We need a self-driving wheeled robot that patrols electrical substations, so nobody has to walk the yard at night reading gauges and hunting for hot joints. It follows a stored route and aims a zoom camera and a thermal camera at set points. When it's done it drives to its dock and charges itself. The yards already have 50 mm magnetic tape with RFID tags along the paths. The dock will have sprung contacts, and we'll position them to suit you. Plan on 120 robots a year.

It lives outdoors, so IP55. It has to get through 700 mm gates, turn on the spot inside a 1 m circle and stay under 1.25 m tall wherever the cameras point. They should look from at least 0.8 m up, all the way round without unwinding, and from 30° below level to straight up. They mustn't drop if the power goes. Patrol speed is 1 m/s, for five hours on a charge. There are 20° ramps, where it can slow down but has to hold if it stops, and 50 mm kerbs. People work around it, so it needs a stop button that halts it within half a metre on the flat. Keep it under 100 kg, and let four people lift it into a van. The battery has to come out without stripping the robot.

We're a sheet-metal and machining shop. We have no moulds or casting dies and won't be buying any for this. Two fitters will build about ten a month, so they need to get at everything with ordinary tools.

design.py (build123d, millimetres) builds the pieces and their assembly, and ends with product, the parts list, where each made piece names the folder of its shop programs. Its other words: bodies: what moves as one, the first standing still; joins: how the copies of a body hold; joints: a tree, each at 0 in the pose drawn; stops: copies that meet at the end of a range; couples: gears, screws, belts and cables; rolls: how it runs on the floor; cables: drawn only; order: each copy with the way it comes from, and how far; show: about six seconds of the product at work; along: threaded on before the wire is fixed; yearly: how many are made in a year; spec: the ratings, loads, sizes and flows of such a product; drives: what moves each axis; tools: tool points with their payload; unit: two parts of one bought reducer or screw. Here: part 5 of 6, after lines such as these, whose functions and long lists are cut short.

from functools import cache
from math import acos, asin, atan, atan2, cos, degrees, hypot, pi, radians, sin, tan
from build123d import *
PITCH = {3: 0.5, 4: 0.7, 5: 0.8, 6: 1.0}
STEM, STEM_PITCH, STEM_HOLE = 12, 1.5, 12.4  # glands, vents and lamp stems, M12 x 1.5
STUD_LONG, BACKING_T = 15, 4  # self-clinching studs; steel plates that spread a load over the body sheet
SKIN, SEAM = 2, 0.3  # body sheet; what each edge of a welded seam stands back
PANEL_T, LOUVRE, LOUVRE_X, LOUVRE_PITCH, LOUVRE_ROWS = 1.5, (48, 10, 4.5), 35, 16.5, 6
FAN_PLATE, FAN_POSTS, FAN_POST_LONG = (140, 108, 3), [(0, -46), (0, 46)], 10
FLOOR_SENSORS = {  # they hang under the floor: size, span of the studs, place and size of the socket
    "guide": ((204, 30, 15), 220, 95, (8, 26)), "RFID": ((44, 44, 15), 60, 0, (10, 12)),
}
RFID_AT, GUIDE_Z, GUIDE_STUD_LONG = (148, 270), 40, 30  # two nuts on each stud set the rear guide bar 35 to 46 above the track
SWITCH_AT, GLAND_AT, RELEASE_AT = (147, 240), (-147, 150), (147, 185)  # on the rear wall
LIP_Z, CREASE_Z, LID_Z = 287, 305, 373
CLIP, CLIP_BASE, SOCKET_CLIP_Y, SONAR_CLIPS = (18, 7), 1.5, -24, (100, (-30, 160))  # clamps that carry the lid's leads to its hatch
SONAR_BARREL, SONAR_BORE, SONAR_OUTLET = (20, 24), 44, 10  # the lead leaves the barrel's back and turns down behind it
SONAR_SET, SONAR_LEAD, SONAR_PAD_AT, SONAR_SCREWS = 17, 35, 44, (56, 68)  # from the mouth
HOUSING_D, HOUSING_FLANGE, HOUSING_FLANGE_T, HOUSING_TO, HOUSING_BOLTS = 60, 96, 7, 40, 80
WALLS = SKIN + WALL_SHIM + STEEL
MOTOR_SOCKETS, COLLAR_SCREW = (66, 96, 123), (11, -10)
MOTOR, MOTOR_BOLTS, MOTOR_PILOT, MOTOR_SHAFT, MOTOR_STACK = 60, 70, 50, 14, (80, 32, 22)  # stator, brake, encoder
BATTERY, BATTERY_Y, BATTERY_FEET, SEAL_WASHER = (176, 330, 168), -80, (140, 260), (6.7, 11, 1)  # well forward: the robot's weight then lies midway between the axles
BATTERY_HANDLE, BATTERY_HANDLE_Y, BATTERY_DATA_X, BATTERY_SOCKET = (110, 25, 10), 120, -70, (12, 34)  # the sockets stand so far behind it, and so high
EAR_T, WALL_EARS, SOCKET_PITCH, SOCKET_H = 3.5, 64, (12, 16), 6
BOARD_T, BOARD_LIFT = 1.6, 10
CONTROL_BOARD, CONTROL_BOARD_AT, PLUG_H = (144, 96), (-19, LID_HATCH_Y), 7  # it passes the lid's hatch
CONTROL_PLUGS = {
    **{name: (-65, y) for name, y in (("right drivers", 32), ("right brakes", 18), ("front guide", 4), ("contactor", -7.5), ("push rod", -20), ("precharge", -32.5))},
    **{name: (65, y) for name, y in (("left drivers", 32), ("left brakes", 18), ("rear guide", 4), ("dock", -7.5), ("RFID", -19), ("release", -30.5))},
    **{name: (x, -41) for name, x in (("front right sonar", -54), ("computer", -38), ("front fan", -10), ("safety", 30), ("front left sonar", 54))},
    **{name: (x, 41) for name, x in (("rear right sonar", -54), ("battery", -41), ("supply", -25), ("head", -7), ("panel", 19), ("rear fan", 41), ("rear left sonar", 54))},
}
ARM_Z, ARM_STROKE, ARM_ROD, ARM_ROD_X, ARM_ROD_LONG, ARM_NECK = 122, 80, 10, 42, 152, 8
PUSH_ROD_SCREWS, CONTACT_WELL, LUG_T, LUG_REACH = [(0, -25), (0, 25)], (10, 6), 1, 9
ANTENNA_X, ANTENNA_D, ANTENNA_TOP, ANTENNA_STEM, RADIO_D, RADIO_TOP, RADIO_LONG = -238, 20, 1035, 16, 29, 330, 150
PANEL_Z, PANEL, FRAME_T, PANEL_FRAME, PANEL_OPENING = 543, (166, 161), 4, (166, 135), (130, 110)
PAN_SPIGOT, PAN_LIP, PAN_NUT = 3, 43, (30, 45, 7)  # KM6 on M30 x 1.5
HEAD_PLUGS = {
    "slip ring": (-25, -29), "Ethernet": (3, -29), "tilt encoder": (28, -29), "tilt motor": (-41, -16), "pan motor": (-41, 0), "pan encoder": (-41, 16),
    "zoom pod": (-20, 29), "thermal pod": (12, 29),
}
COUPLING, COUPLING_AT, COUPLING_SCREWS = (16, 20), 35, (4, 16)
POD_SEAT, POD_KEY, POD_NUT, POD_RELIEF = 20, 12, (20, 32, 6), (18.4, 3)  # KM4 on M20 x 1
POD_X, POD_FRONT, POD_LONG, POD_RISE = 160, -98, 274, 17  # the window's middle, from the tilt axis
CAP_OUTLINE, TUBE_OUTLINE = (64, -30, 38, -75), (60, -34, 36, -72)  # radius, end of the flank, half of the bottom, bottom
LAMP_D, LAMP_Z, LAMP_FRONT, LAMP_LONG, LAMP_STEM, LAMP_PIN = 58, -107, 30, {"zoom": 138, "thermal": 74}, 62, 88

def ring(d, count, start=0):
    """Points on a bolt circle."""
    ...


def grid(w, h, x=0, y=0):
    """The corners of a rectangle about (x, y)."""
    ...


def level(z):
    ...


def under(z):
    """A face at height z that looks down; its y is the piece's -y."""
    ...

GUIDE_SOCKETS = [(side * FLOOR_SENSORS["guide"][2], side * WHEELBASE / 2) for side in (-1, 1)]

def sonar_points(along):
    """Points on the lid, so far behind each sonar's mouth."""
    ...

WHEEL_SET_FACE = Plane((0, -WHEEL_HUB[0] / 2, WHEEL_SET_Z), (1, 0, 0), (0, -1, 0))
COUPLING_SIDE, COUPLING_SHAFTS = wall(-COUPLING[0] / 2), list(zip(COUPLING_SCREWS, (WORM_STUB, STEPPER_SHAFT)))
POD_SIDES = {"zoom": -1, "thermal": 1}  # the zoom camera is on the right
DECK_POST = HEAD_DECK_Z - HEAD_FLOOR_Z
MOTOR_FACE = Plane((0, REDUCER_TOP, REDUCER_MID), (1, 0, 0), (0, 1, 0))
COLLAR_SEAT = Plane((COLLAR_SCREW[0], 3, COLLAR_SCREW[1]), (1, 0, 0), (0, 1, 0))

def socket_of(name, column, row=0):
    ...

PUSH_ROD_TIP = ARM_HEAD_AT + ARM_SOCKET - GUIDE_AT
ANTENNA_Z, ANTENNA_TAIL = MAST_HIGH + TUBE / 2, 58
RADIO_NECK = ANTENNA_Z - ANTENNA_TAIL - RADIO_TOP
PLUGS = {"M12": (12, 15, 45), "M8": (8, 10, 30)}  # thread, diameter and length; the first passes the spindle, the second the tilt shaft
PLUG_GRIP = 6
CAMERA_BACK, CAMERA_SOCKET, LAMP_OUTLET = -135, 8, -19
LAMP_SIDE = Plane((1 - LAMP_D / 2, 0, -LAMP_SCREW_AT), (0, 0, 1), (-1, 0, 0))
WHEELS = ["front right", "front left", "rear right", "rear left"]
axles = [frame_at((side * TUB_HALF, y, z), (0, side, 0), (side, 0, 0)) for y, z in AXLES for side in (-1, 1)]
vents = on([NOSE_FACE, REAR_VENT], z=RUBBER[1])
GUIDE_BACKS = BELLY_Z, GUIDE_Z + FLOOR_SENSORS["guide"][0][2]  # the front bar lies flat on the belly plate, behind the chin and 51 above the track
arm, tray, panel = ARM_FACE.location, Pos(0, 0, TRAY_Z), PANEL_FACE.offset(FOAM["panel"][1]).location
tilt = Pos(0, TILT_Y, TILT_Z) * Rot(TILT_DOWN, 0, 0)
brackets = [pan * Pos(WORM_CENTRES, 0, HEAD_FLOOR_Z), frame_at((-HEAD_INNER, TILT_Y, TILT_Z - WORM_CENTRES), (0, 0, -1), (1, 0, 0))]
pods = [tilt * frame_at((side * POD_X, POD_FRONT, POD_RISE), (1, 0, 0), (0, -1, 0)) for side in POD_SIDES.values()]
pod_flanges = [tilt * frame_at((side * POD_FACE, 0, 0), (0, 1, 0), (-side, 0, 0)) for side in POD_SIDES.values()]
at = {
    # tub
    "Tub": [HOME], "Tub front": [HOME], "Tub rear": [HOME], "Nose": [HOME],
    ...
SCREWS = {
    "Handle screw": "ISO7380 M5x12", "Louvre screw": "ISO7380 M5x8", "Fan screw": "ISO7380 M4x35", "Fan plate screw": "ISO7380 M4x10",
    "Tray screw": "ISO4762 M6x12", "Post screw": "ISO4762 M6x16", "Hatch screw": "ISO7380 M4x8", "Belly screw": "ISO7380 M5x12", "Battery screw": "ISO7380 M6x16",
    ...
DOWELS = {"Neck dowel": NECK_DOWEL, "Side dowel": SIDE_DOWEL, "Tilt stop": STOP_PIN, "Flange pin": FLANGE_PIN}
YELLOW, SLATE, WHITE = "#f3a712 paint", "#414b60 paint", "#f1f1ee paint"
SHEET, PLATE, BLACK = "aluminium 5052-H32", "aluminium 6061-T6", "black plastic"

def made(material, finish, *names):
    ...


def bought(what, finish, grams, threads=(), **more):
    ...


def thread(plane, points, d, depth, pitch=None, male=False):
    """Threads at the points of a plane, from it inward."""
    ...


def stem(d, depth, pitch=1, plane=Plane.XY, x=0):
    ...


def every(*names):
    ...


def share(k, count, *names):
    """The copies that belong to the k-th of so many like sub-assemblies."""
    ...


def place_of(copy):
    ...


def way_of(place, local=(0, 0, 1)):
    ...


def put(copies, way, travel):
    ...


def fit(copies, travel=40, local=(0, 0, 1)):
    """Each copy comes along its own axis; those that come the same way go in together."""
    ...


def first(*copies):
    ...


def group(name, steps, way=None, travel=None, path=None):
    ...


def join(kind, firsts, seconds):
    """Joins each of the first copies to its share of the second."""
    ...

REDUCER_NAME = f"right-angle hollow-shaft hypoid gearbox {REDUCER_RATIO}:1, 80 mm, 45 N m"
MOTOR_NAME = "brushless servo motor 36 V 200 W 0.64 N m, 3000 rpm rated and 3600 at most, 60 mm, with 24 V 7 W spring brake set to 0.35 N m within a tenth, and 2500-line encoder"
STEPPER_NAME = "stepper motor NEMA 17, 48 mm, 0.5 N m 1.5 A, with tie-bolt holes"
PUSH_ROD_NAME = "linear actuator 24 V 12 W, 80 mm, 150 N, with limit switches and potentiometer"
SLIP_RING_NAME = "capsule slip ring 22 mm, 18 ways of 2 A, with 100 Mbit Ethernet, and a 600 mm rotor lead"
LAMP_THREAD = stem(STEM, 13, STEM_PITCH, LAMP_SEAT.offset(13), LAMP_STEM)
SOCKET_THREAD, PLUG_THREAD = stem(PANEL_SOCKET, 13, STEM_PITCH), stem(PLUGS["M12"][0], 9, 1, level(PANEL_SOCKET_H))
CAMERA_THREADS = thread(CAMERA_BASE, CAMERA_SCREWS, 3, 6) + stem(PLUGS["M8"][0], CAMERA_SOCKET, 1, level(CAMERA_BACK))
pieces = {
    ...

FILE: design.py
    **made("aluminium 6063-T6", YELLOW, "Mast foot", "Mast post", "Mast arm", "Trim post", "Trim bar"),
    **made(SHEET, SLATE, "Column", "Column side", "Column back", "Column foot", "Column cap", "Button panel", "Right cover", "Left cover", "Cover top"),
    **made(SHEET, "aluminium", "Fan plate", "Wall shim", "Head deck", "Cradle", "Zoom window ring", "Thermal window ring"),
    **made("mild steel S235", "zinc steel", "Frame", "Bulkhead", "Tray", "Handle plate", "Mast plate"),
    **made("mild steel S235", YELLOW, "Belly plate"),
    **made("stainless steel 304", "chrome", "Handle"),  # polished, not plated
    **made("steel C45", "zinc steel", "Axle", "Wheel hub", "Hub washer"),
    **made("stainless steel 303", "stainless steel", "Spindle", "Tilt shaft", "Arm rod", "Seal sleeve"),
    **made("brass C360", "nickel", "Contact"),
    **made("acetal (POM)", BLACK, "Arm guide", "Arm head", "Cable sleeve"),
    **made(PLATE, "aluminium", "Post", "Axle housing", "Head spacer", "Inner spacer", "Outer spacer", "Pan collar", "Worm bracket", "Cartridge"),
    **made(PLATE, "black paint", "Sonar holder", "Sonar pad"),
    **made(PLATE, WHITE, "Head flange", "Neck", "Pan hub", "Head floor", "Right head side", "Left head side", "Pod flange", "Zoom cap", "Thermal cap", "Rear cap"),
    **made("aluminium 6063-T6", WHITE, "Zoom tube", "Thermal tube"),
    **made(SHEET, WHITE, "Hood", "Hood rim", "Head hatch", "Sun shield"),
    **made("foam", "black foam", "Lid gasket", "Lid hatch gasket", "Head hatch gasket", "Foot gasket", "Panel gasket", "Cover gasket", "Pod gasket", "Duct"),  # closed-cell EPDM
    **made("rubber EPDM", "black rubber", "Louvre gasket", "Arm gasket", "Belly gasket"),
    **made("foam", "dark grey foam", "Filter"),  # open-cell polyurethane
    **made("FR4", "green plastic", "Control board", "Head board"),
    # every screw that has no nylon-insert nut is set in medium thread-locker, which also seals its thread
    **{name: {"bought": size, "finish": "blackened steel" if name in ("Grease screw", "Neck plug") else "stainless steel"} for name, size in SCREWS.items()},
    **{name: {"bought": f"ISO2338 {d}x{length}", "finish": "stainless steel"} for name, (d, length) in DOWELS.items()},
    **{f"{name} stud": {"bought": f"STUD M4x{STUD_LONG}"} for name in ("Driver", "Switchgear", "Unit", "Panel", "Sensor")},
    **{f"{name} nut": {"bought": "ISO10511 M4"} for name in ("Driver", "Switchgear", "Unit", "Panel", "Sensor", "Guide", "Fan")},
    **{name: {"bought": size} for name, size in {
        "Hatch standoff": "STANDOFF M4x6", "Cover standoff": "STANDOFF M4x20", "Board standoff": "STANDOFF M3x10", "Lid standoff": "STANDOFF M5x6", "Guide stud": f"STUD M4x{GUIDE_STUD_LONG}",
        "Cap nut": "CLINCH M6", "Grease nut": "CLINCH M4", "Socket nut": "ISO4035 M16x1.5",
        "Tray nut": "CLINCH M6", "Louvre nut": "CLINCH M5", "Cradle nut": "CLINCH M4", "Slip ring nut": "CLINCH M3", "Belly nut": "CLINCH M5", "Mast nut": "ISO7040 M6",
        "Hub nut": "ISO7040 M12", "Sleeve O-ring": "ORING 62x2", "Nut M12": "ISO4035 M12x1.5", "Gland": "GLAND M12",
        "Housing O-ring": "ORING 64x2", "Zoom O-ring": "ORING 82x2", "Thermal O-ring": "ORING 58x2",
        "Axle bearing inner ring": "BEARING 6204", "Axle bearing outer ring": "BEARING 6204"}.items()},
    "Tilt bearing inner ring": bought("ball bearing 6805-2RS C3, 25 x 37 x 7", "steel", 8),
    "Tilt bearing outer ring": bought("ball bearing 6805-2RS C3, 25 x 37 x 7", "steel", 14),
    "Worm bearing inner ring": bought("ball bearing 6900-2RS C3, 10 x 22 x 6", "steel", 3.5),
    "Worm bearing outer ring": bought("ball bearing 6900-2RS C3, 10 x 22 x 6", "steel", 6),
    "Pan bearing inner ring": bought("ball bearing 6906-2RS, 30 x 47 x 9", "steel", 16),
    "Pan bearing outer ring": bought("ball bearing 6906-2RS, 30 x 47 x 9", "steel", 29),
    "Axle seal": bought("shaft lip seal 28 x 40 x 7", "black rubber", 8, material="rubber NBR"),
    "Pan seal": bought("shaft lip seal 60 x 72 x 8", "black rubber", 14, material="rubber NBR"),
    "Tilt seal": bought("shaft lip seal 25 x 33 x 6", "black rubber", 4, material="rubber NBR"),
    "Wiper": bought("rod wiper seal 10 x 16 x 4", "black rubber", 0.6, material="rubber NBR"),
    "Circlip": bought("circlip DIN 472 22 x 1", "blackened steel", 1.1, material="spring steel", flexible=True),
    "Wheel circlip": bought("circlip DIN 471 30 x 1.5", "blackened steel", 3.3, material="spring steel", flexible=True),
    # both meshes are packed with PAO worm-gear grease, friction 0.10 or less; at 8 N m the flanks' line contact bears about 150 MPa
    "Worm": bought("worm shaft, module 1.25, single start, case-hardened to 58 HRC, flanks and journals ground", "steel", 75, material="case-hardening steel 16MnCr5"),
    "Worm wheel": bought("throated worm wheel, module 1.25, 60 teeth, CuSn12, bore 30 with an 8 mm keyway to DIN 6885", "bronze", 440, thread(WHEEL_SET_FACE, [(0, 0)], 4, 7), material="phosphor bronze"),
    "Coupling": bought("flexible beam coupling 16 x 20, bores 6 and 5, 0.5 N m", "aluminium", 8, thread(COUPLING_SIDE, [(0, z) for z in COUPLING_SCREWS], 3, 5), material="aluminium 7075-T6"),
    "Lug": bought("ring terminal M5, bent 90 degrees, crimped on its 2.5 mm2 lead", "tin", 2, material="copper"),
    "Axle shim": bought("shim ring DIN 988 37 x 47, 0.1 to 1 as needed", "steel", 2.5, material="steel DC01"),
    "Worm shim": bought("shim ring DIN 988 16 x 22, 0.1 to 1 as needed", "steel", 0.7, material="steel DC01"),
    "Tilt shim": bought("shim ring 33 x 37 for a bearing's outer ring, 0.1 to 1 as needed", "steel", 0.8, material="steel DC01"),
    "Battery washer": bought("bonded sealing washer M6, 6.7 x 11 x 1", "stainless steel", 0.4, material="stainless steel 304"),
    "Panel spacer": bought("spacer ring 4.3 x 8 x 2", "stainless steel", 0.6, material="stainless steel 304"),
    "Pod spacer": bought("spacer ring 3.2 x 5 x 2", "stainless steel", 0.2, material="stainless steel 304"),
    "Axle key": bought("parallel key DIN 6885 A 6 x 6 x 18", "steel", 5, material="steel C45"),
    "Wheel key": bought("parallel key DIN 6885 A 8 x 7 x 14", "steel", 5, material="steel C45"),
    "Pod key": bought("low parallel key DIN 6885-3 A 6 x 4 x 12", "steel", 2, material="steel C45"),
    "Lock nut": bought("shaft lock nut KM6, M30 x 1.5, self-locking", "steel", 43, thread(level(PAN_NUT[2]), [(0, 0)], PAN_NUT[0], PAN_NUT[2], 1.5)),
    "Pod nut": bought("shaft lock nut KM4, M20 x 1, self-locking", "steel", 19, thread(level(POD_NUT[2]), [(0, 0)], POD_NUT[0], POD_NUT[2], 1)),
    "Nut M16": bought("panel nut M16 x 1", "chrome", 4, thread(level(4), [(0, 0)], 16, 4, 1)),
    "Nut M22": bought("panel nut M22 x 1", "chrome", 5, thread(level(4), [(0, 0)], 22, 4, 1)),
    "Fan standoff": bought("blind self-clinching standoff M4 x 10, pressed in before the panel is coated", YELLOW, 2.3, thread(level(FAN_POST_LONG), [(0, 0)], 4, FAN_POST_LONG - PANEL_T), material="stainless steel 303"),
    "Deck post": bought("hexagon spacer M4 x 45, male-female", "brass", 15, thread(level(DECK_POST), [(0, 0)], 4, 9) + stem(4, 6, PITCH[4])),
    "Tube plug": bought("square tube plug 25 x 25", "#f3a712 plastic", 4, material="HDPE"),
    "Grommet": bought("rubber grommet 9 x 12 x 15 for 2 mm sheet", "black rubber", 0.5, material="rubber EPDM"),
    "Way grommet": bought("rubber grommet 30 x 36 x 42 for 3 mm sheet", "black rubber", 3.5, material="rubber EPDM"),
    "Guide grommet": bought("sealing grommet 7.5 x 11 x 14 for 4 mm sheet", "black rubber", 0.7, material="rubber EPDM"),
    "Cable clip": bought("self-adhesive cable clamp 18 x 7, hinged", BLACK, 1.2, material="PA6"),
    "Cap plug": bought("rubber blanking plug for a 12 mm hole", "black rubber", 1, material="rubber EPDM"),
    "Trim plug": bought("rubber blanking plug for a 6 mm hole", "black rubber", 0.3, material="rubber EPDM"),
    "Drain": bought("rubber drain valve with a 5 mm bore and a flap, for an 8 mm hole", "black rubber", 0.4, material="rubber EPDM"),
    "Vent": bought("membrane vent M12 x 1.5", "light grey plastic", 3, stem(STEM, 7, STEM_PITCH)),
    "Tyre": bought("pneumatic tyre with tube, 240 x 85 on a 4 inch rim", "black rubber", 850, material="rubber NR"),  # sold as 9 x 3.50-4
    "Rim half": bought("half of a 4 inch split rim, polished aluminium", "chrome", 210, material="aluminium A356"),  # polished, not plated
    "Valve": bought("tyre valve TR87, bent 90 degrees, with cap", "black rubber", 9, material="rubber NR"),
    "Reducer case": bought(REDUCER_NAME, "aluminium", 1100, thread(level(-WALLS), ring(HOUSING_BOLTS, 4, 45), 6, 16) + thread(MOTOR_FACE, ring(MOTOR_BOLTS, 4, 45), 5, 12)),
    "Reducer output": bought(REDUCER_NAME, "steel", 550),
    "Reducer input": bought(REDUCER_NAME, "steel", 90, thread(COLLAR_SEAT.offset(-3.75), [(0, 0)], 4, 10)),
    "Motor stator": bought(MOTOR_NAME, "black paint", 720),
    "Motor rotor": bought(MOTOR_NAME, "steel", 300),
    "Motor brake": bought(MOTOR_NAME, "dark grey paint", 380),
    "Motor encoder": bought(MOTOR_NAME, BLACK, 70),
    "Servo driver": bought("servo driver 24-48 V, 10 A, 20 A peak, CAN, with a 24 V input for a ramped safe stop at a rate set over CAN", "blue paint", 330),
    "Battery": bought("lithium iron phosphate battery 36 V 50 Ah in a flame-retardant box, with two handles, four M6 inserts, 60 A protection board, balancing, thermistor and a charge gauge on RS-485", "#27415f paint", 16500,
                      thread(under(0), grid(*BATTERY_FEET), 6, 14)),
    "Contactor": bought("DC contactor 100 A, 24 V coil, with mirror contact", BLACK, 200),
    "Precharge unit": bought("precharge relay with 22 ohm 50 W resistor and thermal cut-out, 24 V coil", "aluminium", 80),
    "Safety relay": bought("two-channel safety relay 24 V 3 W, 6 A contacts, two instant and one delayed 1 s, with feedback loop and monitored reset", "yellow plastic", 190),
    "Fuse box": bought("fuse box: 60 A main, 15 A charging", BLACK, 130),
    "Charging diode": bought("ideal-diode module 60 V 30 A", "aluminium", 70),
    "Distribution block": bought("three-pole distribution block 100 A, with fused outlets: four of 15 A, one of 10 A", "grey plastic", 160),
    "Computer": bought("fanless industrial computer 24 V 25 W, with CAN", "dark grey paint", 1200),
    "Converter": bought("DC-DC converter 36 V (30 to 60) to 24 V 10 A", "aluminium", 260),

    "Ethernet switch": bought("Ethernet switch 24 V 3 W, 7 ports, passive PoE", "dark grey paint", 140),
    "Inertial unit": bought("inertial sensor 5 V 0.3 W", "red paint", 35),
    "Guide sensor": bought("magnetic guide sensor 24 V 1 W, 16 points, 10 to 60 mm over 50 mm tape, IP67", BLACK, 170),
    "RFID reader": bought("UHF RFID reader 24 V 1.5 W, for mounting on metal, range 300 mm, IP67", BLACK, 70),
    "Fan": bought("fan 80 x 25, 24 V 2 W, IP55", BLACK, 85),
    "Push rod case": bought(PUSH_ROD_NAME, "aluminium", 330),
    "Push rod": bought(PUSH_ROD_NAME, "chrome", 80, thread(level(PUSH_ROD_TIP), [(0, 0)], 5, 12)),
    "Main switch": bought("battery isolator switch 48 V 100 A, 22 mm", BLACK, 90, stem(22, 14)),
    "Main switch knob": bought("battery isolator switch 48 V 100 A, 22 mm", "red plastic", 10),
    "Red button": bought("push button 22 mm, two contacts, 24 V 2 A, red", "chrome", 30, stem(22, 14)),
    "Red button cap": bought("push button 22 mm, two contacts, 24 V 2 A, red", "#cf3d4a plastic", 2),
    "Green button": bought("push button 22 mm, 24 V 2 A, green", "chrome", 30, stem(22, 14)),
    "Green button cap": bought("push button 22 mm, 24 V 2 A, green", "#2f9a7c plastic", 2),
    "Key switch": bought("key switch 22 mm, 24 V 2 A", "dark grey plastic", 35, stem(22, 14)),
    "Key barrel": bought("key switch 22 mm, 24 V 2 A", "chrome", 5),
    "Buzzer": bought("panel buzzer 16 mm, 24 V 0.3 W", BLACK, 10, stem(16, 14)),
    "Beacon": bought("dome signal lamp 56 mm, LED 24 V 1.5 W", BLACK, 45, stem(22, 14)),
    "Beacon lens": bought("dome signal lamp 56 mm, LED 24 V 1.5 W", "#b4cbbd plastic", 10),
    "Stop button": bought("emergency stop button 22 mm, latching, two channels, 24 V 3 A", "yellow plastic", 45, stem(22, 14)),
    "Stop knob": bought("emergency stop button 22 mm, latching, two channels, 24 V 3 A", "red plastic", 12),
    "Sonar": bought("ultrasonic sensor 24 V 0.5 W, push-in barrel 20 mm, rear lead with an 8 mm plug", "#dfe4e6 paint", 35),
    "Antenna": bought("glass-fibre rod antenna 2.4 GHz 9 dBi, N connector", "#c9ced6 paint", 260, stem(ANTENNA_STEM, ANTENNA_TAIL)),
    "Radio": bought("outdoor radio 2.4 GHz, PoE 24 V 6 W, N connector", "white plastic", 150, thread(level(RADIO_NECK + 10), [(0, 0)], ANTENNA_STEM, 10, 1)),
    "Stepper": bought(STEPPER_NAME, "black paint", 280),
    "Stepper rotor": bought(STEPPER_NAME, "steel", 90),
    "Encoder": bought("absolute ring encoder 17 bit, read head, 3.3 V 0.2 W", "green plastic", 22),
    "Encoder ring": bought("magnetic code ring 30 x 38 x 8", "steel", 25, material="stainless steel 430"),
    "Slip ring": bought(SLIP_RING_NAME, BLACK, 30),
    "Slip ring rotor": bought(SLIP_RING_NAME, "brass", 15),
    "Slip ring bush": bought("rubber tube 7.5 x 19, cut to 14 and slit to go over the lead", "black rubber", 4, material="rubber NBR"),
    "Head socket": bought("M12 panel socket, 17 poles of 1.5 A, IP67, with leads", "chrome", 25, SOCKET_THREAD + PLUG_THREAD),
    "Panel socket": bought("M12 panel socket, 12 poles of 1.5 A, IP67, with leads", "chrome", 25, SOCKET_THREAD + PLUG_THREAD),
    "Stop socket": bought("M12 panel socket, 8 poles of 2 A, IP67, with leads", "chrome", 25, SOCKET_THREAD + PLUG_THREAD),
    "Release socket": bought("M12 panel socket, 2 poles, 24 V 4 A, IP67, with sealing cap", BLACK, 28, SOCKET_THREAD),
    "Head plug": bought("M12 cable plug, 17 poles of 1.5 A, keyed", BLACK, 18, thread(Plane.XY, [(0, 0)], PLUGS["M12"][0], PLUG_GRIP, 1)),
    "Panel plug": bought("M12 cable plug, 12 poles of 1.5 A, keyed", BLACK, 18, thread(Plane.XY, [(0, 0)], PLUGS["M12"][0], PLUG_GRIP, 1)),
    "Stop plug": bought("M12 cable plug, 8 poles of 2 A, keyed", BLACK, 18, thread(Plane.XY, [(0, 0)], PLUGS["M12"][0], PLUG_GRIP, 1)),
    "Pod plug": bought("M8 cable plug, 8 poles of 1.5 A, keyed", BLACK, 6, thread(Plane.XY, [(0, 0)], PLUGS["M8"][0], PLUG_GRIP, 1)),
    "Zoom camera": bought("network camera block 1080p, 30x zoom, 12 V 6 W, M8 socket and lamp outlet", BLACK, 380, CAMERA_THREADS),
    "Thermal camera": bought("network thermal imager 384 x 288, motor focus, 12 V 4 W, M8 socket and lamp outlet", BLACK, 420, CAMERA_THREADS),
    "Zoom window": bought("coated glass window 86 x 4", "clear", 58, material="glass"),
    "Thermal window": bought("germanium window 62 x 4, hard carbon coated", "#23262e paint", 64, material="glass"),  # germanium, opaque to the eye
    "White lamp": bought("LED spot lamp 24 V 9 W", "#4a484e paint", 330, LAMP_THREAD),
    "White lamp bezel": bought("LED spot lamp 24 V 9 W", WHITE, 20),
    "White lamp lens": bought("LED spot lamp 24 V 9 W", "chrome", 12),
    "Infrared lamp": bought("infrared LED lamp 24 V 4 W", "#d9d9d2 paint", 170, LAMP_THREAD + thread(LAMP_SIDE, [(0, 0)], 3, 8)),
    "Infrared lamp bezel": bought("infrared LED lamp 24 V 4 W", WHITE, 20),
    "Infrared lamp lens": bought("infrared LED lamp 24 V 4 W", "#c5c3cc plastic", 12),
}

POD_KINDS = [("Zoom", "White"), ("Thermal", "Infrared")]
HATCH_STANDOFFS, HATCH_SCREWS = ({"lid": every(name)[:-4], "head": every(name)[-4:]} for name in ("Hatch standoff", "Hatch screw"))
bodies = {
    "chassis": ["Tub-1"],
    **{f"{name} wheel": share(k, 4, "Axle", "Axle bearing inner ring", "Axle key", "Reducer output", "Seal sleeve", "Wheel hub", "Hub washer", "Hub nut", "Rim half", "Tyre", "Valve", "Wheel bolt") for k, name in enumerate(WHEELS)},
    **{f"{name} rotor": share(k, 4, "Motor rotor", "Reducer input", "Collar screw") for k, name in enumerate(WHEELS)},
    "charging arm": every("Push rod", "Arm rod", "Arm head", "Arm head screw", "Contact", "Contact screw", "Lug", "Lug screw"),
    "head": every("Pan hub", "Pan hub screw", "Pan bearing outer ring", "Outer spacer", "Head floor", "Hood", "Right head side", "Left head side", "Head floor screw", "Hood screw",
                  "Deck post", "Head deck", "Deck screw", "Slip ring", "Slip ring nut", "Slip ring screw", "Head board", "Worm bracket", "Bracket screw", "Worm bearing outer ring", "Worm shim",
                  "Stepper", "Stepper screw", "Encoder", "Pan encoder screw", "Tilt encoder screw", "Cartridge", "Cartridge screw", "Tilt bearing outer ring", "Tilt shim", "Tilt seal",
                  "Circlip", "Hood rim", "Grease nut", "Grease screw", "Head hatch", "Head hatch gasket", "Side dowel", "Tilt stop")
            + share(1, 2, "Board standoff", "Board screw") + HATCH_STANDOFFS["head"] + HATCH_SCREWS["head"],
    **{f"{name} worm": share(k, 2, "Worm", "Worm bearing inner ring", "Coupling", "Coupling screw", "Stepper rotor") for k, name in enumerate(("pan", "tilt"))},
    "pods": every("Tilt shaft", "Tilt bearing inner ring", "Wheel circlip", "Pod key", "Pod nut", "Pod flange", "Pod flange screw", "Rear cap", "Pod gasket", "Pod spacer", "Pod cap screw", "Rear cap screw", "Vent", "Window screw",
                  "Sun shield", "Shield screw", "Cradle", "Camera screw", "Cradle nut", "Cradle screw", "Flange pin", "Pod plug", "Lamp screw",
                  *[f"{kind} {part}" for kind, _ in POD_KINDS for part in ("tube", "cap", "window", "O-ring", "window ring", "camera")],
                  *[f"{kind} lamp{part}" for _, kind in POD_KINDS for part in ("", " bezel", " lens")])
            + share(1, 2, "Worm wheel", "Wheel key", "Wheel set screw", "Encoder ring") + every("Nut M12")[:2],
}

joins = [
    # TIG welds, ground flush where they show
    *join("weld", every("Tub front", "Tub rear", "Front corner", "Rear corner", "Lid bracket"), ["Tub-1"]), ["Nose-1", "Tub front-1", "weld"],
    *join("weld", every("Front corner", "Rear corner"), every("Tub front", "Tub rear")),
    *join("weld", every("Right shoulder", "Left shoulder", "Lid tail", "Lid ramp", "Lid seat"), ["Lid-1"]), *join("weld", every("Lid cheek"), ["Lid ramp-1"]),
    *join("weld", every("Lid cheek"), every("Right shoulder", "Left shoulder")), *join("weld", every("Right shoulder", "Left shoulder", "Lid tail", "Lid ramp"), ["Lid seat-1"]),
    *join("weld", every("Right shoulder", "Left shoulder"), ["Lid ramp-1"]), *join("weld", every("Lid cheek"), ["Lid-1"]),
    *join("weld", every("Bulkhead"), ["Frame-1"]), *join("weld", every("Mast foot", "Mast arm"), ["Mast post-1"]),
    *join("weld", every("Column side", "Column back", "Column foot", "Column cap", "Trim post") + ["Trim bar-1"], ["Column-1"]),
    *join("weld", ["Column back-1", "Column foot-1", "Column cap-1", "Trim bar-2"], ["Column side-1"]), *join("weld", every("Trim bar"), every("Trim post")),
    ["Column cap-1", "Column back-1", "weld"], *join("weld", every("Cover top"), every("Right cover", "Left cover")), *join("weld", every("Hood rim"), ["Hood-1"]),
    # self-clinching parts and plugs
    *join("press", every("Fan standoff"), every("Louvre panel")), *join("press", every("Belly nut", "Driver stud"), ["Frame-1"]), *join("press", every("Lid standoff"), ["Lid seat-1"]),
    *join("press", every("Louvre nut"), ["Nose-1", "Tub rear-1"]), *join("press", every("Tray nut"), every("Bulkhead")),
    *join("press", every("Switchgear stud"), ["Bulkhead-2"]), *join("press", every("Unit stud"), ["Tray-1"]),
    *join("press", every("Board standoff"), ["Tray-1", "Head deck-1"]), *join("press", every("Cover standoff"), ["Column-1", "Column side-1"]),
    *join("press", every("Panel stud"), ["Button panel-1"]), *join("press", every("Slip ring nut"), ["Head deck-1"]), *join("press", every("Cradle nut"), every("Cradle")),
    *join("press", every("Sensor stud"), ["Tub-1", "Belly plate-1"]), *join("press", every("Guide stud"), ["Belly plate-1"]), *join("press", every("Cap nut", "Cap plug"), ["Column cap-1"]),
    *join("press", HATCH_STANDOFFS["lid"], ["Lid-1"]), *join("press", HATCH_STANDOFFS["head"] + every("Grease nut"), ["Hood-1"]),
    *join("press", every("Tube plug"), every("Trim bar")), *join("press", every("Trim plug"), every("Trim post")),
    *join("snap", every("Grommet"), ["Lid-1"]), *join("snap", every("Way grommet"), ["Bulkhead-2"]), *join("snap", every("Drain")[:2], ["Tub-1"]),
    *join("snap", every("Guide grommet") + every("Drain")[2:], ["Belly plate-1"]),
    # dowels
    *join("press", every("Neck dowel"), ["Head flange-1"]), *join("press", every("Side dowel"), ["Head floor-1"]),
    *join("press", every("Tilt stop"), every("Right head side", "Left head side")), *join("press", every("Flange pin"), every("Pod flange")),
    # acrylic adhesive: the panel's frame, the wall shims, the cable clips, and the back of the foam that no screw passes
    ["Panel frame-1", "Button panel-1", "glue"], *join("glue", every("Cable clip"), ["Lid-1"]),
    *join("glue", every("Cover gasket"), ["Column-1", "Column side-1"]), *join("glue", every("Wall shim"), ["Frame-1"]),
    # non-setting flange sealant: it keeps rain out of these screwed joints, carries nothing and parts by hand
    *[[part, side, "glue"] for part in ("Hood-1", "Head floor-1") for side in every("Right head side", "Left head side")], ["Hood-1", "Head floor-1", "glue"],
    *join("glue", every("Cartridge"), every("Right head side", "Left head side")), ["Pan hub-1", "Head floor-1", "glue"], ["Neck-1", "Head flange-1", "glue"],
    *join("glue", every("Pod flange"), ["Tilt shaft-1"]), *[pair for part in (("Pod flange",), ("White lamp", "Infrared lamp")) for pair in join("glue", every(*part), every("Zoom tube", "Thermal tube"))],
    *join("glue", every("Handle", "Axle housing"), ["Tub-1"]), ["Mast foot-1", "Tub rear-1", "glue"],  # round their screws, which lie outside the housings' O-rings
    *join("glue", every("Sonar pad"), ["Lid-1"]), *join("glue", every("Sonar pad"), every("Sonar holder")), *join("glue", every("Sonar"), every("Sonar holder")),
    ["RFID reader-1", "Tub-1", "glue"], ["Guide sensor-1", "Belly plate-1", "glue"], *join("glue", every("Hood rim"), every("Right head side", "Left head side")),
    # bearings, seals and keys
    *join("press", every("Axle bearing inner ring"), every("Axle")), *join("press", every("Axle bearing outer ring"), every("Axle housing")),
    *join("press", every("Axle seal"), every("Axle housing")), *join("press", every("Axle key"), every("Axle")), *join("press", every("Wiper"), ["Arm guide-1"]),
    *join("press", every("Pan bearing outer ring"), ["Pan hub-1"]), ["Pan seal-1", "Neck-1", "press"],
    *join("press", every("Tilt bearing inner ring"), ["Tilt shaft-1"]), *join("press", every("Tilt seal"), every("Cartridge")),
    *join("press", every("Worm bearing inner ring"), every("Worm")),
    *join("snap", every("Circlip"), every("Worm bracket")), ["Wheel circlip-1", "Tilt shaft-1", "snap"],
    *join("press", every("Wheel key"), ["Spindle-1", "Tilt shaft-1"]), *join("press", every("Pod key"), ["Tilt shaft-1"]),
    *join("glue", every("Encoder ring"), ["Spindle-1", "Tilt shaft-1"]),  # retaining compound
    *join("press", ["Spindle-1", "Slip ring rotor-1"], ["Slip ring bush-1"]),  # the rubber keeps the rotor from turning and lets it float
    *join("press", every("Rim half"), every("Tyre")),
    *join("press", every("Valve"), every("Rim half")[1::2]),  # the valve is part of the inner tube, and only passes the rim
    *join("clamp", every("Reducer input"), every("Motor rotor")),  # the gearbox's slit input hub
]

UP, DOWN, AHEAD, ASTERN, LEFT, RIGHT, BACKWARD = (0, 0, 1), (0, 0, -1), (0, -1, 0), (0, 1, 0), (1, 0, 0), (-1, 0, 0), (0, 0, -1)


def from_tub(*copies):
    """They are lowered into the open tub, and go on toward its tail."""
    return [{"put": list(copies), "path": [[0, -70, 0], [0, 0, 260]]}]


def from_hatch(nuts, travel):
    """Each goes in by the column's left hatch, and onto its thread from behind the front wall."""
    return [{"put": [nut], "path": [[travel * v for v in way_of(panel, BACKWARD)], list(Vector(0, 110 - travel, PANEL_Z) - place_of(nut).position), [140, 0, 0]]} for nut in nuts]


def vent_steps(k):
    mine, inward = lambda *names: share(k, 2, *names), way_of(vents[k], BACKWARD)
    fan = first(*mine("Fan plate")) + put(mine("Fan"), inward, 30) + fit(mine("Fan screw"), 50) + fit(mine("Fan nut"), 20)
    steps = (first(*mine("Louvre panel")) + [step for name in ("Fan standoff", "Louvre gasket", "Duct", "Filter") for step in fit(mine(name), 20, BACKWARD)]
             + group(f"fan {k + 1}", fan, inward, 30) + fit(mine("Fan plate screw")))
    return group(f"vent {k + 1}", steps, way_of(vents[k]), 70) + fit(mine("Louvre screw"))


def sonar_steps(k):
    mine = lambda *names: share(k, 4, *names)
    return group(f"sonar {k + 1}", first(*mine("Sonar holder")) + fit(mine("Sonar"), 50) + fit(mine("Sonar set screw")), UP, 40)


def hatch_steps(kind):
    name = f"{kind.capitalize()} hatch"
    return fit([f"{name} gasket-1"], 20) + fit([f"{name}-1"], 20) + fit(HATCH_SCREWS[kind])


def drive_steps(k):
    mine, out = lambda *names: share(k, 4, *names), way_of(axles[k])
    bearings = list(zip(mine("Axle bearing inner ring"), mine("Axle bearing outer ring")))
    steps = (first(*mine("Axle")) + fit(bearings[0], 70, BACKWARD) + fit(bearings[1], 80) + fit(mine("Axle housing"), 100) + fit(mine("Axle seal"), 60)
             + fit(mine("Seal sleeve"), 60) + fit(mine("Axle shim"), 50, BACKWARD) + fit(mine("Housing O-ring"), 60, BACKWARD) + fit(mine("Axle key"), 40))
    return (group(f"axle {k + 1}", steps, out, 70) + [{"put": mine("Reducer case", "Reducer output", "Reducer input"), "path": [[-55 * out[0], 0, 0], [0, 0, 240]]}]
            + fit(mine("Axle screw"), 90) + put(mine("Motor stator", "Motor brake", "Motor encoder", "Motor rotor"), UP, 160) + fit(mine("Motor screw"), 150)
            + [{"put": mine("Collar screw"), "path": [[-60 * out[0], 0, 0], [0, 0, 160]]}])


def wheel_steps(k):
    """The six bolts hold the split rim and are undone only without air; the wheel comes off with its hub, by the middle nut."""
    mine, out = lambda *names: share(k, 4, *names), way_of(axles[k])
    inner, outer = mine("Rim half")
    steps = first(outer) + fit(mine("Valve"), 12) + fit(mine("Tyre"), 90, BACKWARD) + fit([inner], 60) + fit(mine("Wheel hub"), 70, BACKWARD) + fit(mine("Wheel bolt"), 60)
    return group(f"wheel {k + 1}", steps, out, 90) + fit(mine("Hub washer"), 60) + fit(mine("Hub nut"), 60)


def worm_steps(k):
    mine = lambda *names: share(k, 2, *names)
    bearings = list(zip(mine("Worm bearing inner ring"), mine("Worm bearing outer ring")))
    worm = first(*mine("Worm")) + fit(bearings[0], 20, BACKWARD) + fit(bearings[1], 30)
    steps = (first(*mine("Worm bracket")) + group(f"worm {k + 1}", worm, ASTERN, 110)
             + [step for name in ("Worm shim", "Circlip", "Coupling") for step in fit(mine(name), 50)]
             + put(mine("Stepper", "Stepper rotor"), ASTERN, 40) + fit(mine("Stepper screw"), 60) + fit(mine("Coupling screw")))
    return group(f"worm drive {k + 1}", steps, way_of(brackets[k], LEFT), 80) + fit(mine("Bracket screw"), 60)


def pod_steps(k):
    """The tube goes on with both ends open, over the lead that hangs from the tilt shaft, and a ratchet tightens its nut from the front.
    Then come the camera and the front cap; the lead is plugged in, and the rear cap comes last."""
    mine, (kind, lamp) = lambda *names: share(k, 2, *names), POD_KINDS[k]
    forward, up = way_of(pods[k]), way_of(pods[k], (0, 1, 0))
    cap = first(f"{kind} cap-1") + [step for part in ("O-ring", "window", "window ring") for step in fit([f"{kind} {part}-1"], 20, BACKWARD)] + fit(mine("Window screw"))
    camera = first(*mine("Cradle")) + fit(mine("Cradle nut"), 10) + put([f"{kind} camera-1"], up, 60) + fit(mine("Camera screw"))
    front, rear = mine("Pod gasket")
    flange = first(*mine("Pod flange")) + fit(mine("Flange pin"), 20)
    steps = (first(f"{kind} tube-1") + fit(every(f"{lamp} lamp", f"{lamp} lamp bezel", f"{lamp} lamp lens"), 40, (0, -1, 0))
             + [{"put": [f"Nut M12-{k + 1}"], "path": [[20 * v for v in up], [90 * v for v in forward]]}] + k * fit(every("Lamp screw"))
             + group(f"pod flange {k + 1}", flange, way_of(pod_flanges[k]), 20) + fit(mine("Pod flange screw"))
             + put(mine("Sun shield"), up, 70) + fit(mine("Shield screw")))
    out = way_of(pod_flanges[k], BACKWARD)
    return (group(f"pod {k + 1}", steps, out, 60) + [{"put": mine("Pod nut"), "path": [[15 * v for v in out], [130 * v for v in forward]]}]
            + group(f"camera {k + 1}", camera, forward, 160) + fit(mine("Cradle screw")) + fit([front], 40) + fit(mine("Pod spacer")[:4], 40)
            + group(f"front cap {k + 1}", cap, forward, 40) + fit(mine("Pod cap screw"), 50) + fit(mine("Pod plug"), 150)
            + fit([rear], 20, BACKWARD) + fit(mine("Pod spacer")[4:], 20, BACKWARD) + fit(mine("Rear cap"), 20) + fit(mine("Vent")) + fit(mine("Rear cap screw"), 50))


bulkhead_steps = [first(f"Bulkhead-{k + 1}") + fit(share(k, 2, "Tray nut"), 10) + k * fit(every("Switchgear stud"), 20, BACKWARD) for k in range(2)]
frame_steps = (first("Frame-1") + fit(every("Driver stud"), 20, BACKWARD) + fit(every("Belly nut"), 10) + [step for k in range(2) for step in group(f"bulkhead {k + 1}", bulkhead_steps[k], UP, 200)]
               + fit(every("Servo driver"), 30) + fit(every("Driver nut"))
               + fit(every("Way grommet"), 20) + fit(every("Contactor", "Fuse box", "Distribution block", "Charging diode", "Precharge unit"), 60) + fit(every("Switchgear nut"), 80)
               + fit(every("Wall shim"), 20))
belly_steps = (first("Belly plate-1") + fit(every("Sensor stud")[2:] + every("Guide stud"), 40, BACKWARD) + fit(every("Guide grommet") + every("Drain")[2:], 20) + fit(["Belly gasket-1"], 20) + fit(["Battery-1"], 20)
               + fit(every("Battery washer"), 20) + fit(every("Battery screw")) + fit(every("Guide nut")[:2], 30) + fit(every("Guide sensor"), 40) + fit(every("Sensor nut")[2:] + every("Guide nut")[2:], 20))
guide_steps = (first("Arm guide-1") + fit(every("Wiper"), 20) + fit(["Arm gasket-1"], 20) + put(every("Push rod case", "Push rod"), AHEAD, 80) + fit(every("Push rod screw"), 170))
contact_steps = first("Arm head-1") + fit(every("Arm rod"), 30, BACKWARD) + fit(every("Contact"), 20) + fit(every("Contact screw"))
arm_steps = (group("push rod", guide_steps, path=[[0, -180, 0], [0, 0, 260]]) + fit(every("Arm guide screw"))
             + group("contacts", contact_steps, ASTERN, 170) + fit(every("Arm head screw")) + from_tub(*every("Lug")) + fit(every("Lug screw")))
tray_steps = (first("Tray-1") + fit(share(0, 2, "Board standoff") + every("Unit stud"), 30, BACKWARD) + fit(every("Post"), 20) + fit(every("Post screw"))
              + fit(every("Computer", "Inertial unit", "Safety relay", "Converter", "Ethernet switch"), 120) + fit(every("Unit nut"), 120) + fit(["Control board-1"], 120) + fit(share(0, 2, "Board screw"), 120))
lid_steps = (first("Lid-1") + put(every("Right shoulder", "Left shoulder"), AHEAD, 100) + put(["Lid tail-1"], ASTERN, 100) + put(every("Lid cheek"), DOWN, 100) + put(["Lid ramp-1"], (0, -1, 1), 60)
             + group("seat", first("Lid seat-1") + fit(every("Lid standoff"), 10, BACKWARD), DOWN, 40)
             + fit(HATCH_STANDOFFS["lid"], 20, BACKWARD) + fit(every("Head socket", "Panel socket", "Stop socket"), 30) + fit(every("Socket nut")[:3], 30) + fit(every("Cable clip"), 20)
             + fit(every("Grommet"), 20) + fit(every("Sonar pad"), 20) + [step for k in range(4) for step in sonar_steps(k)] + fit(every("Sonar screw"), 110))
mast_steps = first("Mast post-1") + put(["Mast foot-1"], LEFT, 40) + put(["Mast arm-1"], RIGHT, 40)
column_steps = (first("Column-1") + put(["Column side-1"], LEFT, 20) + fit(every("Cover standoff"), 30, BACKWARD) + put(["Column back-1"], ASTERN, 60)
                + group("cap", first("Column cap-1") + fit(every("Cap nut"), 10), UP, 30) + put(["Column foot-1"], DOWN, 30)
                + [step for k, way in enumerate((RIGHT, LEFT)) for name in ("Trim post", "Trim bar") for step in put(share(k, 2, name), way, 40)] + fit(every("Tube plug", "Trim plug"), 20))
panel_steps = (first("Button panel-1") + fit(every("Panel stud"), 20, BACKWARD) + fit(["Panel frame-1"], 20) + fit(["Panel gasket-1"], 20, BACKWARD) + fit(every("Panel spacer"), 20, BACKWARD)
               + [step for unit in (("Red button", "Red button cap"), ("Green button", "Green button cap"), ("Key switch", "Key barrel"), ("Buzzer",)) for step in fit(every(*unit), 50)]
               + fit(every("Nut M22")[:4] + ["Nut M16-2"], 50))
hub_steps = (first("Pan hub-1") + fit(share(0, 2, "Pan bearing inner ring", "Pan bearing outer ring"), 70) + fit(["Outer spacer-1"], 60) + fit(["Inner spacer-1"], 60)
             + fit(share(1, 2, "Pan bearing inner ring", "Pan bearing outer ring"), 20) + fit(["Head floor-1"], 20) + fit(every("Pan hub screw")) + fit(every("Side dowel"), 20))
deck_steps = (first("Head deck-1") + fit(every("Slip ring nut"), 10) + fit(share(1, 2, "Board standoff"), 20, BACKWARD) + fit(every("Slip ring", "Slip ring rotor"), 30)
              + fit(every("Slip ring screw"), 50) + fit(["Slip ring bush-1"], 20, BACKWARD))
shaft_steps = (first("Tilt shaft-1") + fit(["Wheel key-2"], 20) + fit(["Worm wheel-2"], 80) + fit(["Wheel circlip-1"], 60, BACKWARD) + fit(["Wheel set screw-2"]) + fit(["Encoder ring-2"], 70)
               + [step for k in range(2) for step in fit(share(k, 2, "Tilt bearing inner ring", "Tilt bearing outer ring"), 60, BACKWARD)])
right_steps = (first("Right head side-1") + fit(every("Tilt stop")[:2], 20) + fit(["Cartridge-1"], 30) + fit(every("Cartridge screw"))
               + group("tilt shaft", shaft_steps, LEFT, 60) + worm_steps(1))
left_steps = first("Left head side-1") + fit(every("Tilt stop")[2:], 20) + fit(["Cartridge-2"], 30) + fit(["Tilt shim-1"], 20) + fit(["Encoder-2"], 20) + fit(every("Tilt encoder screw"))
hood_steps = (first("Hood-1") + put(["Hood rim-1"], RIGHT, 20) + put(["Hood rim-2"], LEFT, 20) + fit(every("Grease nut"), 10) + fit(HATCH_STANDOFFS["head"], 20, BACKWARD))
neck_steps = (first("Head flange-1") + fit(every("Neck dowel"), 20) + fit(["Spindle-1"], 20) + fit(["Neck-1"], 130) + fit(every("Neck screw")) + fit(["Neck plug-1"]) + fit(["Pan seal-1"], 90))
sleeve_steps = first("Cable sleeve-1") + fit(["Sleeve O-ring-1"], 20, BACKWARD) + fit(["Sleeve O-ring-2"], 20)
# The slip ring's lead goes down the spindle, plug first, as the deck is lowered. The pods' leads go through the tilt shaft, plug first, before the hood goes on.
# The hood comes down 1 off the right side and is then set against side and floor, and the left side closes it: no sealant is wiped. The tilt seals go in after that.
# The lid goes on with its leads clipped under it and their ends free; they are plugged in through its hatch, and unplugged there before it is lifted.
head_steps = (group("sleeve", sleeve_steps, UP, 20) + fit(every("Head spacer"), 20) + group("neck", neck_steps, UP, 40) + fit(every("Head bolt"), 120)
              + group("pan hub", hub_steps, UP, 120) + fit(["Pan collar-1"], 60) + fit(["Encoder ring-1"], 50) + fit(["Encoder-1"], 50) + fit(every("Pan encoder screw"), 50)
              + fit(["Wheel key-1"], 120) + fit(["Worm wheel-1"], 40) + fit(["Wheel set screw-1"], 90) + fit(["Lock nut-1"], 20) + worm_steps(0)
              + fit(every("Deck post"), 60) + group("deck", deck_steps, UP, 40) + fit(every("Deck screw"), 50) + fit(["Head board-1"], 50) + fit(share(1, 2, "Board screw"), 50)
              + group("right side", right_steps, RIGHT, 220) + fit(every("Head floor screw")[:2]) + group("hood", hood_steps, path=[[1, 0, 1], [0, 0, 3], [0, -8, 0], [0, 0, 220]])
              + group("left side", left_steps, LEFT, 70) + fit(every("Head floor screw")[2:] + every("Hood screw")) + fit(every("Grease screw"))
              + fit(every("Tilt seal"), 40) + fit(every("Pod key"), 200) + pod_steps(0) + pod_steps(1) + hatch_steps("head"))
cover_steps = [step for k, (side, way) in enumerate((("Right", RIGHT), ("Left", LEFT))) for step in put([f"Cover gasket-{k + 1}"], way, 40)
               + group(f"cover {k + 1}", first(f"{side} cover-1") + put([f"Cover top-{k + 1}"], [-v for v in way], 30), way, 40)]

order = (
    first("Tub-1") + put(["Tub front-1"], AHEAD, 60) + put(["Tub rear-1"], ASTERN, 40) + put(every("Front corner", "Rear corner"), UP, 20)
    + group("nose", first("Nose-1") + fit(every("Louvre nut")[:4], 10), AHEAD, 60)
    + fit(every("Louvre nut")[4:], 10) + fit(every("Lid bracket"), 40, LEFT) + fit(every("Sensor stud")[:2], 30, BACKWARD) + fit(every("Drain")[:2], 20)
    + vent_steps(0) + vent_steps(1) + fit(every("Main switch", "Main switch knob"), 70) + fit(["Nut M22-7"], 60)
    + fit(every("Gland", "Release socket"), 40) + from_tub("Nut M12-3", "Socket nut-4")
    + group("mast", mast_steps, ASTERN, 60) + fit(every("Mast bolt"), 60) + fit(["Mast plate-1"], 20) + fit(every("Mast nut"), 20)
    + group("frame", frame_steps, UP, 240) + fit(every("Handle"), 40) + fit(every("Handle plate"), 20) + fit(every("Handle screw"), 30)
    + [step for k in range(4) for step in drive_steps(k)] + fit(["RFID reader-1"], 30) + fit(every("Sensor nut")[:2], 20) + arm_steps
    + group("battery", belly_steps, DOWN, 200) + fit(every("Belly screw")) + group("tray", tray_steps, UP, 140) + fit(every("Tray screw"), 120)
    + fit(["Lid gasket-1"], 130) + group("lid", lid_steps, UP, 130) + fit(every("Lid screw"), 40) + hatch_steps("lid")
    + fit(["Antenna-1"], 70) + fit(["Nut M16-1"], 40) + fit(["Radio-1"], 30, BACKWARD) + [step for k in range(4) for step in wheel_steps(k)]
    + fit(["Foot gasket-1"], 20) + group("column", column_steps, UP, 60) + fit(every("Column screw"), 380) + fit(every("Cap plug"), 20) + group("panel", panel_steps, way_of(panel), 60)
    + from_hatch(every("Panel nut"), 20) + fit(every("Beacon", "Beacon lens"), 40) + from_hatch(["Nut M22-5"], 30)
    + fit(every("Stop button", "Stop knob"), 60) + fit(["Nut M22-6"], 60) + head_steps
    + [{"put": [copy], "path": [[0, 0, 60], [x, 0, 0]]} for copy, x in (("Panel plug-1", 140), ("Head plug-1", -110), ("Stop plug-1", 110))] + cover_steps + fit(every("Cover screw"))
)

THICK, CORD, THIN, WIRE = 6, 5, 4, 3  # diameters of cables
RED, DARK, GREY, BLUE, ORANGE = (f"{colour} rubber" for colour in ("red", "black", "grey", "blue", "orange"))
SAME, END = None, ...  # in a corner of a run: as in the corner before, as at the run's end


def run(d, body, *corners):
    """Points along straight runs that are bent at a little over three diameters."""
    points = []
    for corner in corners:
        points.append([points[-1][k] if v is SAME else corners[-1][k] if v is END else v for k, v in enumerate(corner)])
    points = [Vector(p) for p in points]
    ways = [(b - a).normalized() for a, b in zip(points, points[1:])]
    through = [(points[0], ways[0])]
    for corner, before, after in zip(points[1:], ways, ways[1:]):
        tangent = 3.1 * d * tan(radians(before.get_angle(after)) / 2)
        through += [(corner - before * tangent, before), (corner + after * tangent, after)]
    return [[body, [round(v, 2) for v in point], [round(v, 4) for v in way]] for point, way in [*through, (points[-1], ways[-1])]]


def cable(d, finish, *corners, body="chassis", then=()):
    """'then': the body and corners of a further run, beyond a free loop."""
    return {"d": d, "finish": finish, "through": run(d, body, *corners) + (run(d, *then) if then else [])}


def point_on(name, local, copy=0):
    return tuple((at[name][copy] * Pos(*local)).position)


def socket(name, column, row=0, copy=0):
    return point_on(name, socket_of(name, column, row), copy)


def plug(name, y=0):
    board, plugs = ("Control board", CONTROL_PLUGS) if name in CONTROL_PLUGS else ("Head board", HEAD_PLUGS)
    return point_on(board, (plugs[name][0], plugs[name][1] + y, BOARD_T + PLUG_H))


def plug_back(name, x=0, copy=0):
    return point_on(name, (x, 0, PLUGS["M8" if name == "Pod plug" else "M12"][2] - PLUG_GRIP), copy)


def rise(z):
    return SAME, SAME, z


def over(x, y=SAME):
    return x, y, SAME


def along(y):
    return SAME, y, SAME


def drive_cables(k):
    """Supply, motor, encoder and brake cables of one wheel."""
    side, rear = (-1, 1)[k % 2], k > 1
    name, way, driver = "left" if side > 0 else "right", 1 if rear else -1, 2 * (k % 2) + rear
    motor, encoder, bus, supply, link = sorted((socket("Servo driver", column, copy=driver) for column in range(5)), key=lambda p: -abs(p[1]))
    windings, brake, counts = (point_on("Motor stator", (MOTOR / 2 + SOCKET_H, 0, z), k) for z in MOTOR_SOCKETS)
    leads = [cable(d, finish, port, over(side * 120), rise(END), over(END, 98 * way), end) for d, finish, port, end in ((CORD, ORANGE, motor, windings), (THIN, GREY, encoder, counts))]
    leads.append(cable(WIRE, DARK, plug(f"{name} brakes", -3 * way), rise(303 if rear else 299), along(10 if rear else -56), (END, 60 if rear else SAME, END), brake))
    x, y, z = (69, 262, 221) if rear else (57, 251, 211)
    leads.append(cable(CORD, DARK, socket("Distribution block", 2 - side * (1 if rear else 2), 1), along(y), (side * x, SAME, z), along(188), over(side * 103, 150), along(END), supply))
    if not rear:  # the CAN bus and the safe-stop line come from the control board and go on to the rear driver
        leads.append(cable(THIN, BLUE, plug(f"{name} drivers"), rise(294), along(END), over(side * 114), rise(END), bus))
        leads.append(cable(THIN, BLUE, link, over(side * 126), along(END), (link[0], -link[1], link[2])))
    return leads


def charging_lead(k, finish, *corners):
    """From the lug on a rod's inner end, by a loop that rolls inside the tub, to its terminal."""
    x, y, z = lug = point_on("Lug", (0, LUG_REACH, 10), k)
    return cable(THIN, finish, lug, along(y - 10), body="charging arm", then=("chassis", (x, y - 10 + ARM_STROKE / 2, z - 28), along(290), *corners))


def battery_socket(x):
    return point_on("Battery", (x, BATTERY[1] / 2 + BATTERY_SOCKET[0], BATTERY_SOCKET[1]))


def battery_lead(side, finish, *corners):
    """Its loop behind the pack lets the belly plate come down until the plug is drawn from outside."""
    return cable(THICK, finish, battery_socket(side * 12), rise(232), over(side * 54), rise(160), over(side * 62, 140), rise(233), *corners)


def guide_lead(k, name, z):
    """It comes down past the tray's skirt, and its loop beside the pack is as long as the battery's."""
    x, y = GUIDE_SOCKETS[k]
    side, top = x / abs(x), GUIDE_BACKS[k] + FLOOR_SENSORS["guide"][3][1]
    return cable(WIRE, GREY, plug(name), rise(z), along(0), over(side * 112), rise(100), over(x, side * 70), rise(190), along(y), (x, y, top))


def lid_lead(d, finish, name, x, *corners):
    """From a socket under the lid, through its clip, and on toward the hatch."""
    return cable(d, finish, point_on(f"{name} socket", (x, 0, -13)), rise(329), (SAME, 0, CLIP_Z), along(SOCKET_CLIP_Y - 18), *corners)


def sonar_lead(k, name):
    """The rear ones run forward through two clips under the lid."""
    x, y = sonar_points([SONAR_LEAD])[k]
    way = [rise(CLIP_Z), over(SONAR_CLIPS[0] * x / abs(x), SONAR_CLIPS[1][0] - 30), along(SONAR_CLIPS[1][1] + 20), (x, y, 346)] if y > 0 else [rise(346), over(x, y)]
    return cable(WIRE, GREY, plug(f"{name} sonar"), *way, rise(END), point_on("Sonar", (0, 0, -SONAR_BARREL[1]), k))


def jumper(a, b):
    """Links the backs of two controls, each (name, copy, depth)."""
    (p, q), (r, s) = ([point_on(name, (x, 0, -depth - out), copy) for out in (0, 46 - depth)] for (name, copy, depth), x in ((a, -3), (b, 3)))
    return cable(WIRE, GREY, p, q, s, r)


def pod_cables(k, kind):
    """From the head board over a free loop into the tilt shaft, and through it to the camera's back; the lamp is plugged into the camera."""
    side, behind = POD_SIDES[kind], POD_FRONT - CAMERA_BACK + 56
    corners = [tuple((tilt * Pos(side * x, y, z)).position) for x, y, z in ((8, 0, 26), (8, 0, 0), (125, 0, 0), (125, behind, 0), (POD_X, behind, POD_RISE))]
    stem, low, outlet = TUBE_OUTLINE[3] + 13, TUBE_OUTLINE[3] + 26, CAMERA_BACK - CAMERA_SOCKET
    lamp = [point_on("Sun shield", (0, y, z), k) for y, z in ((stem, -LAMP_STEM), (low, -LAMP_STEM), (low, outlet - 14), (LAMP_OUTLET, outlet - 14), (LAMP_OUTLET, outlet))]
    return [cable(THIN, BLUE, plug(f"{kind} pod"), rise(980), over(side * 8, 110), along(100), body="head", then=("pods", *corners, plug_back("Pod plug", copy=k))),
            cable(WIRE, DARK, *lamp, body="pods")]


CLIP_Z = LID_Z - SKIN - CLIP_BASE - CLIP[1] / 2
RELAY_PORTS = {name: socket("Safety relay", 0, row) for row, name in enumerate(("board", "stop", "reset", "mirror"))}
CONTROLS = [("Key switch", 0, 34), ("Red button", 1, 34), ("Red button", 0, 34), ("Green button", 0, 34), ("Beacon", 0, 24)]

# Rails:
#   36 V, 60 A: battery - main fuse - main switch - distribution block, 10 mm2.
#   Charging, 10 A: contacts - guide rods - diode - 15 A fuse - battery; the diode keeps the bare contacts dead. The dock's contacts are the sprung ones.
#   36 V switched, 4 x 14 A peak: distribution block - contactor, with the precharge unit across it - four 15 A fuses - servo drivers, 1.5 mm2 each.
#   24 V, 10 A: converter - computer, Ethernet switch (which feeds the radio) and control board (4.5 A, fused 6.3 A).
#   Its branches are fused on that board: head 1.6 A (it draws 1 A), sensors and fans 1 A (0.4 A), panel 0.5 A (0.1 A).
#   SAFE, 24 V 1.5 A, from the safety relay's first instant contact: the push rod's bridge, and by a fuse of 1.6 A both stepper drivers (1 A).
#   RUN, 24 V 40 mA, from its second instant contact: the servo drivers' safe-stop inputs; it carries no capacitor and doesn't go to the head.
#   LATE, 24 V 1.4 A, from its delayed contact: the coils of contactor and precharge unit, and the four brakes.
#   3.3 V, 0.5 A is made on each board, and 12 V, 2 A on the head board, which fuses the cameras at 1.25 A and the lamps at 1 A; the computer gives the inertial unit 5 V.
# Head plug and slip ring, 17 ways: two for 24 V, three for the return, two for SAFE, two for CAN and eight for Ethernet; no way carries over 0.7 A.
# Panel plug, 8 of 12 poles: 24 V, return, beacon, buzzer and four keys. Stop plug, 6 of 8 poles: two for each stop channel and two for the reset.
# The stop button's two channels reach the safety relay apart, and it watches them for shorts. At a stop, pan, tilt and charging arm lose their supply at once,
# and the wheels ramp down at 1.5 m/s2, or 0.4 on ramps, within 0.75 s; after 1 s the contactor opens and the brakes fall in.
# The relay resets only by the second contact of the lower red button, with the contactor's mirror contact shut.
# The board closes the precharge relay for 1 s at most, and the contactor only if all four drivers report their bus charged by then; with both open the drivers are dead.
# 24 V from outside at the release socket lifts the brakes of a dead robot, and reaches nothing else.
# Each servo driver runs its wheel's motor (orange) and encoder (grey), and hangs on the control board's CAN bus (blue); the board switches the brakes (black).
# The control board also switches fans, beacon and buzzer, drives the push rod by an H bridge that is limited to 0.6 A, reads its potentiometer, the buttons,
# the key switch and the dock's voltage, and has the battery's gauge, the sonars, guide sensors and RFID reader on its RS-485 bus. The inertial unit is on the computer.
# Each of the eight RS-485 plugs has a TVS array behind its pins.
# The head board has a chopper driver for each stepper, switches both lamps, reads both encoders, and passes the cameras' Ethernet on.
cables = [
    # battery and switchgear
    battery_lead(1, RED, along(262), (END, SAME, END), socket("Fuse box", 2, 2)),
    battery_lead(-1, DARK, along(254), (END, SAME, END), socket("Distribution block", 4, 2)),
    cable(THICK, RED, socket("Fuse box", 0, 2), along(254), (END, 279, END), point_on("Main switch", (0, -4, -42))),
    cable(THICK, RED, point_on("Main switch", (0, 4, -42)), along(273), (END, SAME, END), socket("Distribution block", 1, 2)),
    cable(THICK, RED, socket("Distribution block", 3, 2), along(285), (END, SAME, END), point_on("Contactor", (0, 12, 62))),
    cable(THICK, RED, socket("Distribution block", 4, 0), along(285), (END, SAME, END), point_on("Contactor", (0, -12, 62))),
    *[cable(WIRE, RED, socket("Precharge unit", 1, row), along(260), (x, SAME, 150), rise(END), point_on("Contactor", (-4 * side, 12 * side, 57))) for row, side, x in ((0, -1, -142), (1, 1, -94))],
    charging_lead(0, RED, (END, SAME, END), socket("Charging diode", 0, 1)),
    cable(THIN, RED, socket("Charging diode", 1, 1), along(264), (END, SAME, END), socket("Fuse box", 0, 0)),
    charging_lead(1, DARK, over(-70), rise(150), (END, 270, END), socket("Distribution block", 2, 0)),
    cable(WIRE, GREY, plug("dock"), rise(312), along(150), over(99, 200), along(248), rise(160), (END, SAME, END), socket("Charging diode", 1, 0)),
    cable(WIRE, GREY, plug("battery"), rise(288), along(-60), over(-112, 14), rise(100), along(END), rise(180), over(END), battery_socket(BATTERY_DATA_X)),
    # safety relay and brake release
    cable(CORD, DARK, plug("safety"), rise(356), over(END, END), RELAY_PORTS["board"]),
    lid_lead(THIN, RED, "Stop", -3, (END, END, 356), RELAY_PORTS["stop"]),
    lid_lead(WIRE, BLUE, "Stop", 3, (END, END, 354), RELAY_PORTS["reset"]),

    cable(WIRE, GREY, RELAY_PORTS["mirror"], rise(348), along(END), over(END), point_on("Contactor", (0, 23, 44))),
    cable(WIRE, DARK, plug("contactor"), rise(312), along(END), over(END), point_on("Contactor", (0, 23, 31))),
    cable(WIRE, DARK, plug("precharge"), rise(320), along(246), rise(END), over(END), socket("Precharge unit", 0, 1)),
    cable(WIRE, DARK, plug("release"), rise(320), along(160), over(92, 210), along(300), rise(END), over(END), point_on("Release socket", (0, 0, -13))),
    *[lead for k in range(4) for lead in drive_cables(k)],
    # 24 V and data on the tray
    cable(CORD, DARK, socket("Distribution block", 2, 2), along(251), rise(328), over(END, END), socket("Converter", 3)),
    cable(THIN, DARK, socket("Converter", 0), rise(330), over(-98, 135), along(END), over(END), socket("Computer", 2)),
    cable(CORD, DARK, socket("Converter", 1), rise(314), over(END, 140), along(END), plug("supply")),
    cable(WIRE, DARK, socket("Converter", 2), rise(306), over(END, 150), along(END), socket("Ethernet switch", 3, 1)),
    cable(THIN, BLUE, socket("Ethernet switch", 2, 1), rise(335), over(-103), along(END), over(END), socket("Computer", 1)),
    cable(THIN, BLUE, plug("computer"), rise(335), over(END, END), socket("Computer", 3)),
    cable(WIRE, GREY, socket("Inertial unit", 0), rise(340), over(-108), along(END), over(END), socket("Computer", 0)),
    cable(THIN, DARK, socket("Ethernet switch", 3, 0), rise(312), along(284), over(GLAND_AT[0]), rise(GLAND_AT[1]), along(372), (-195, SAME, 140), over(END, END), point_on("Radio", (0, 0, -RADIO_LONG))),
    # sensors, fans and push rod
    *[sonar_lead(k, name) for k, name in enumerate(WHEELS)],
    *[guide_lead(k, f"{end} guide", 308) for k, end in enumerate(("front", "rear"))],
    cable(WIRE, GREY, plug("RFID"), rise(316), along(140), over(103, 190), along(236), over(END, END), point_on("RFID reader", (0, 0, -FLOOR_SENSORS["RFID"][3][1]))),
    cable(WIRE, DARK, plug("front fan"), rise(324), along(-294), rise(END), point_on("Fan", (-38, 20, 0))),
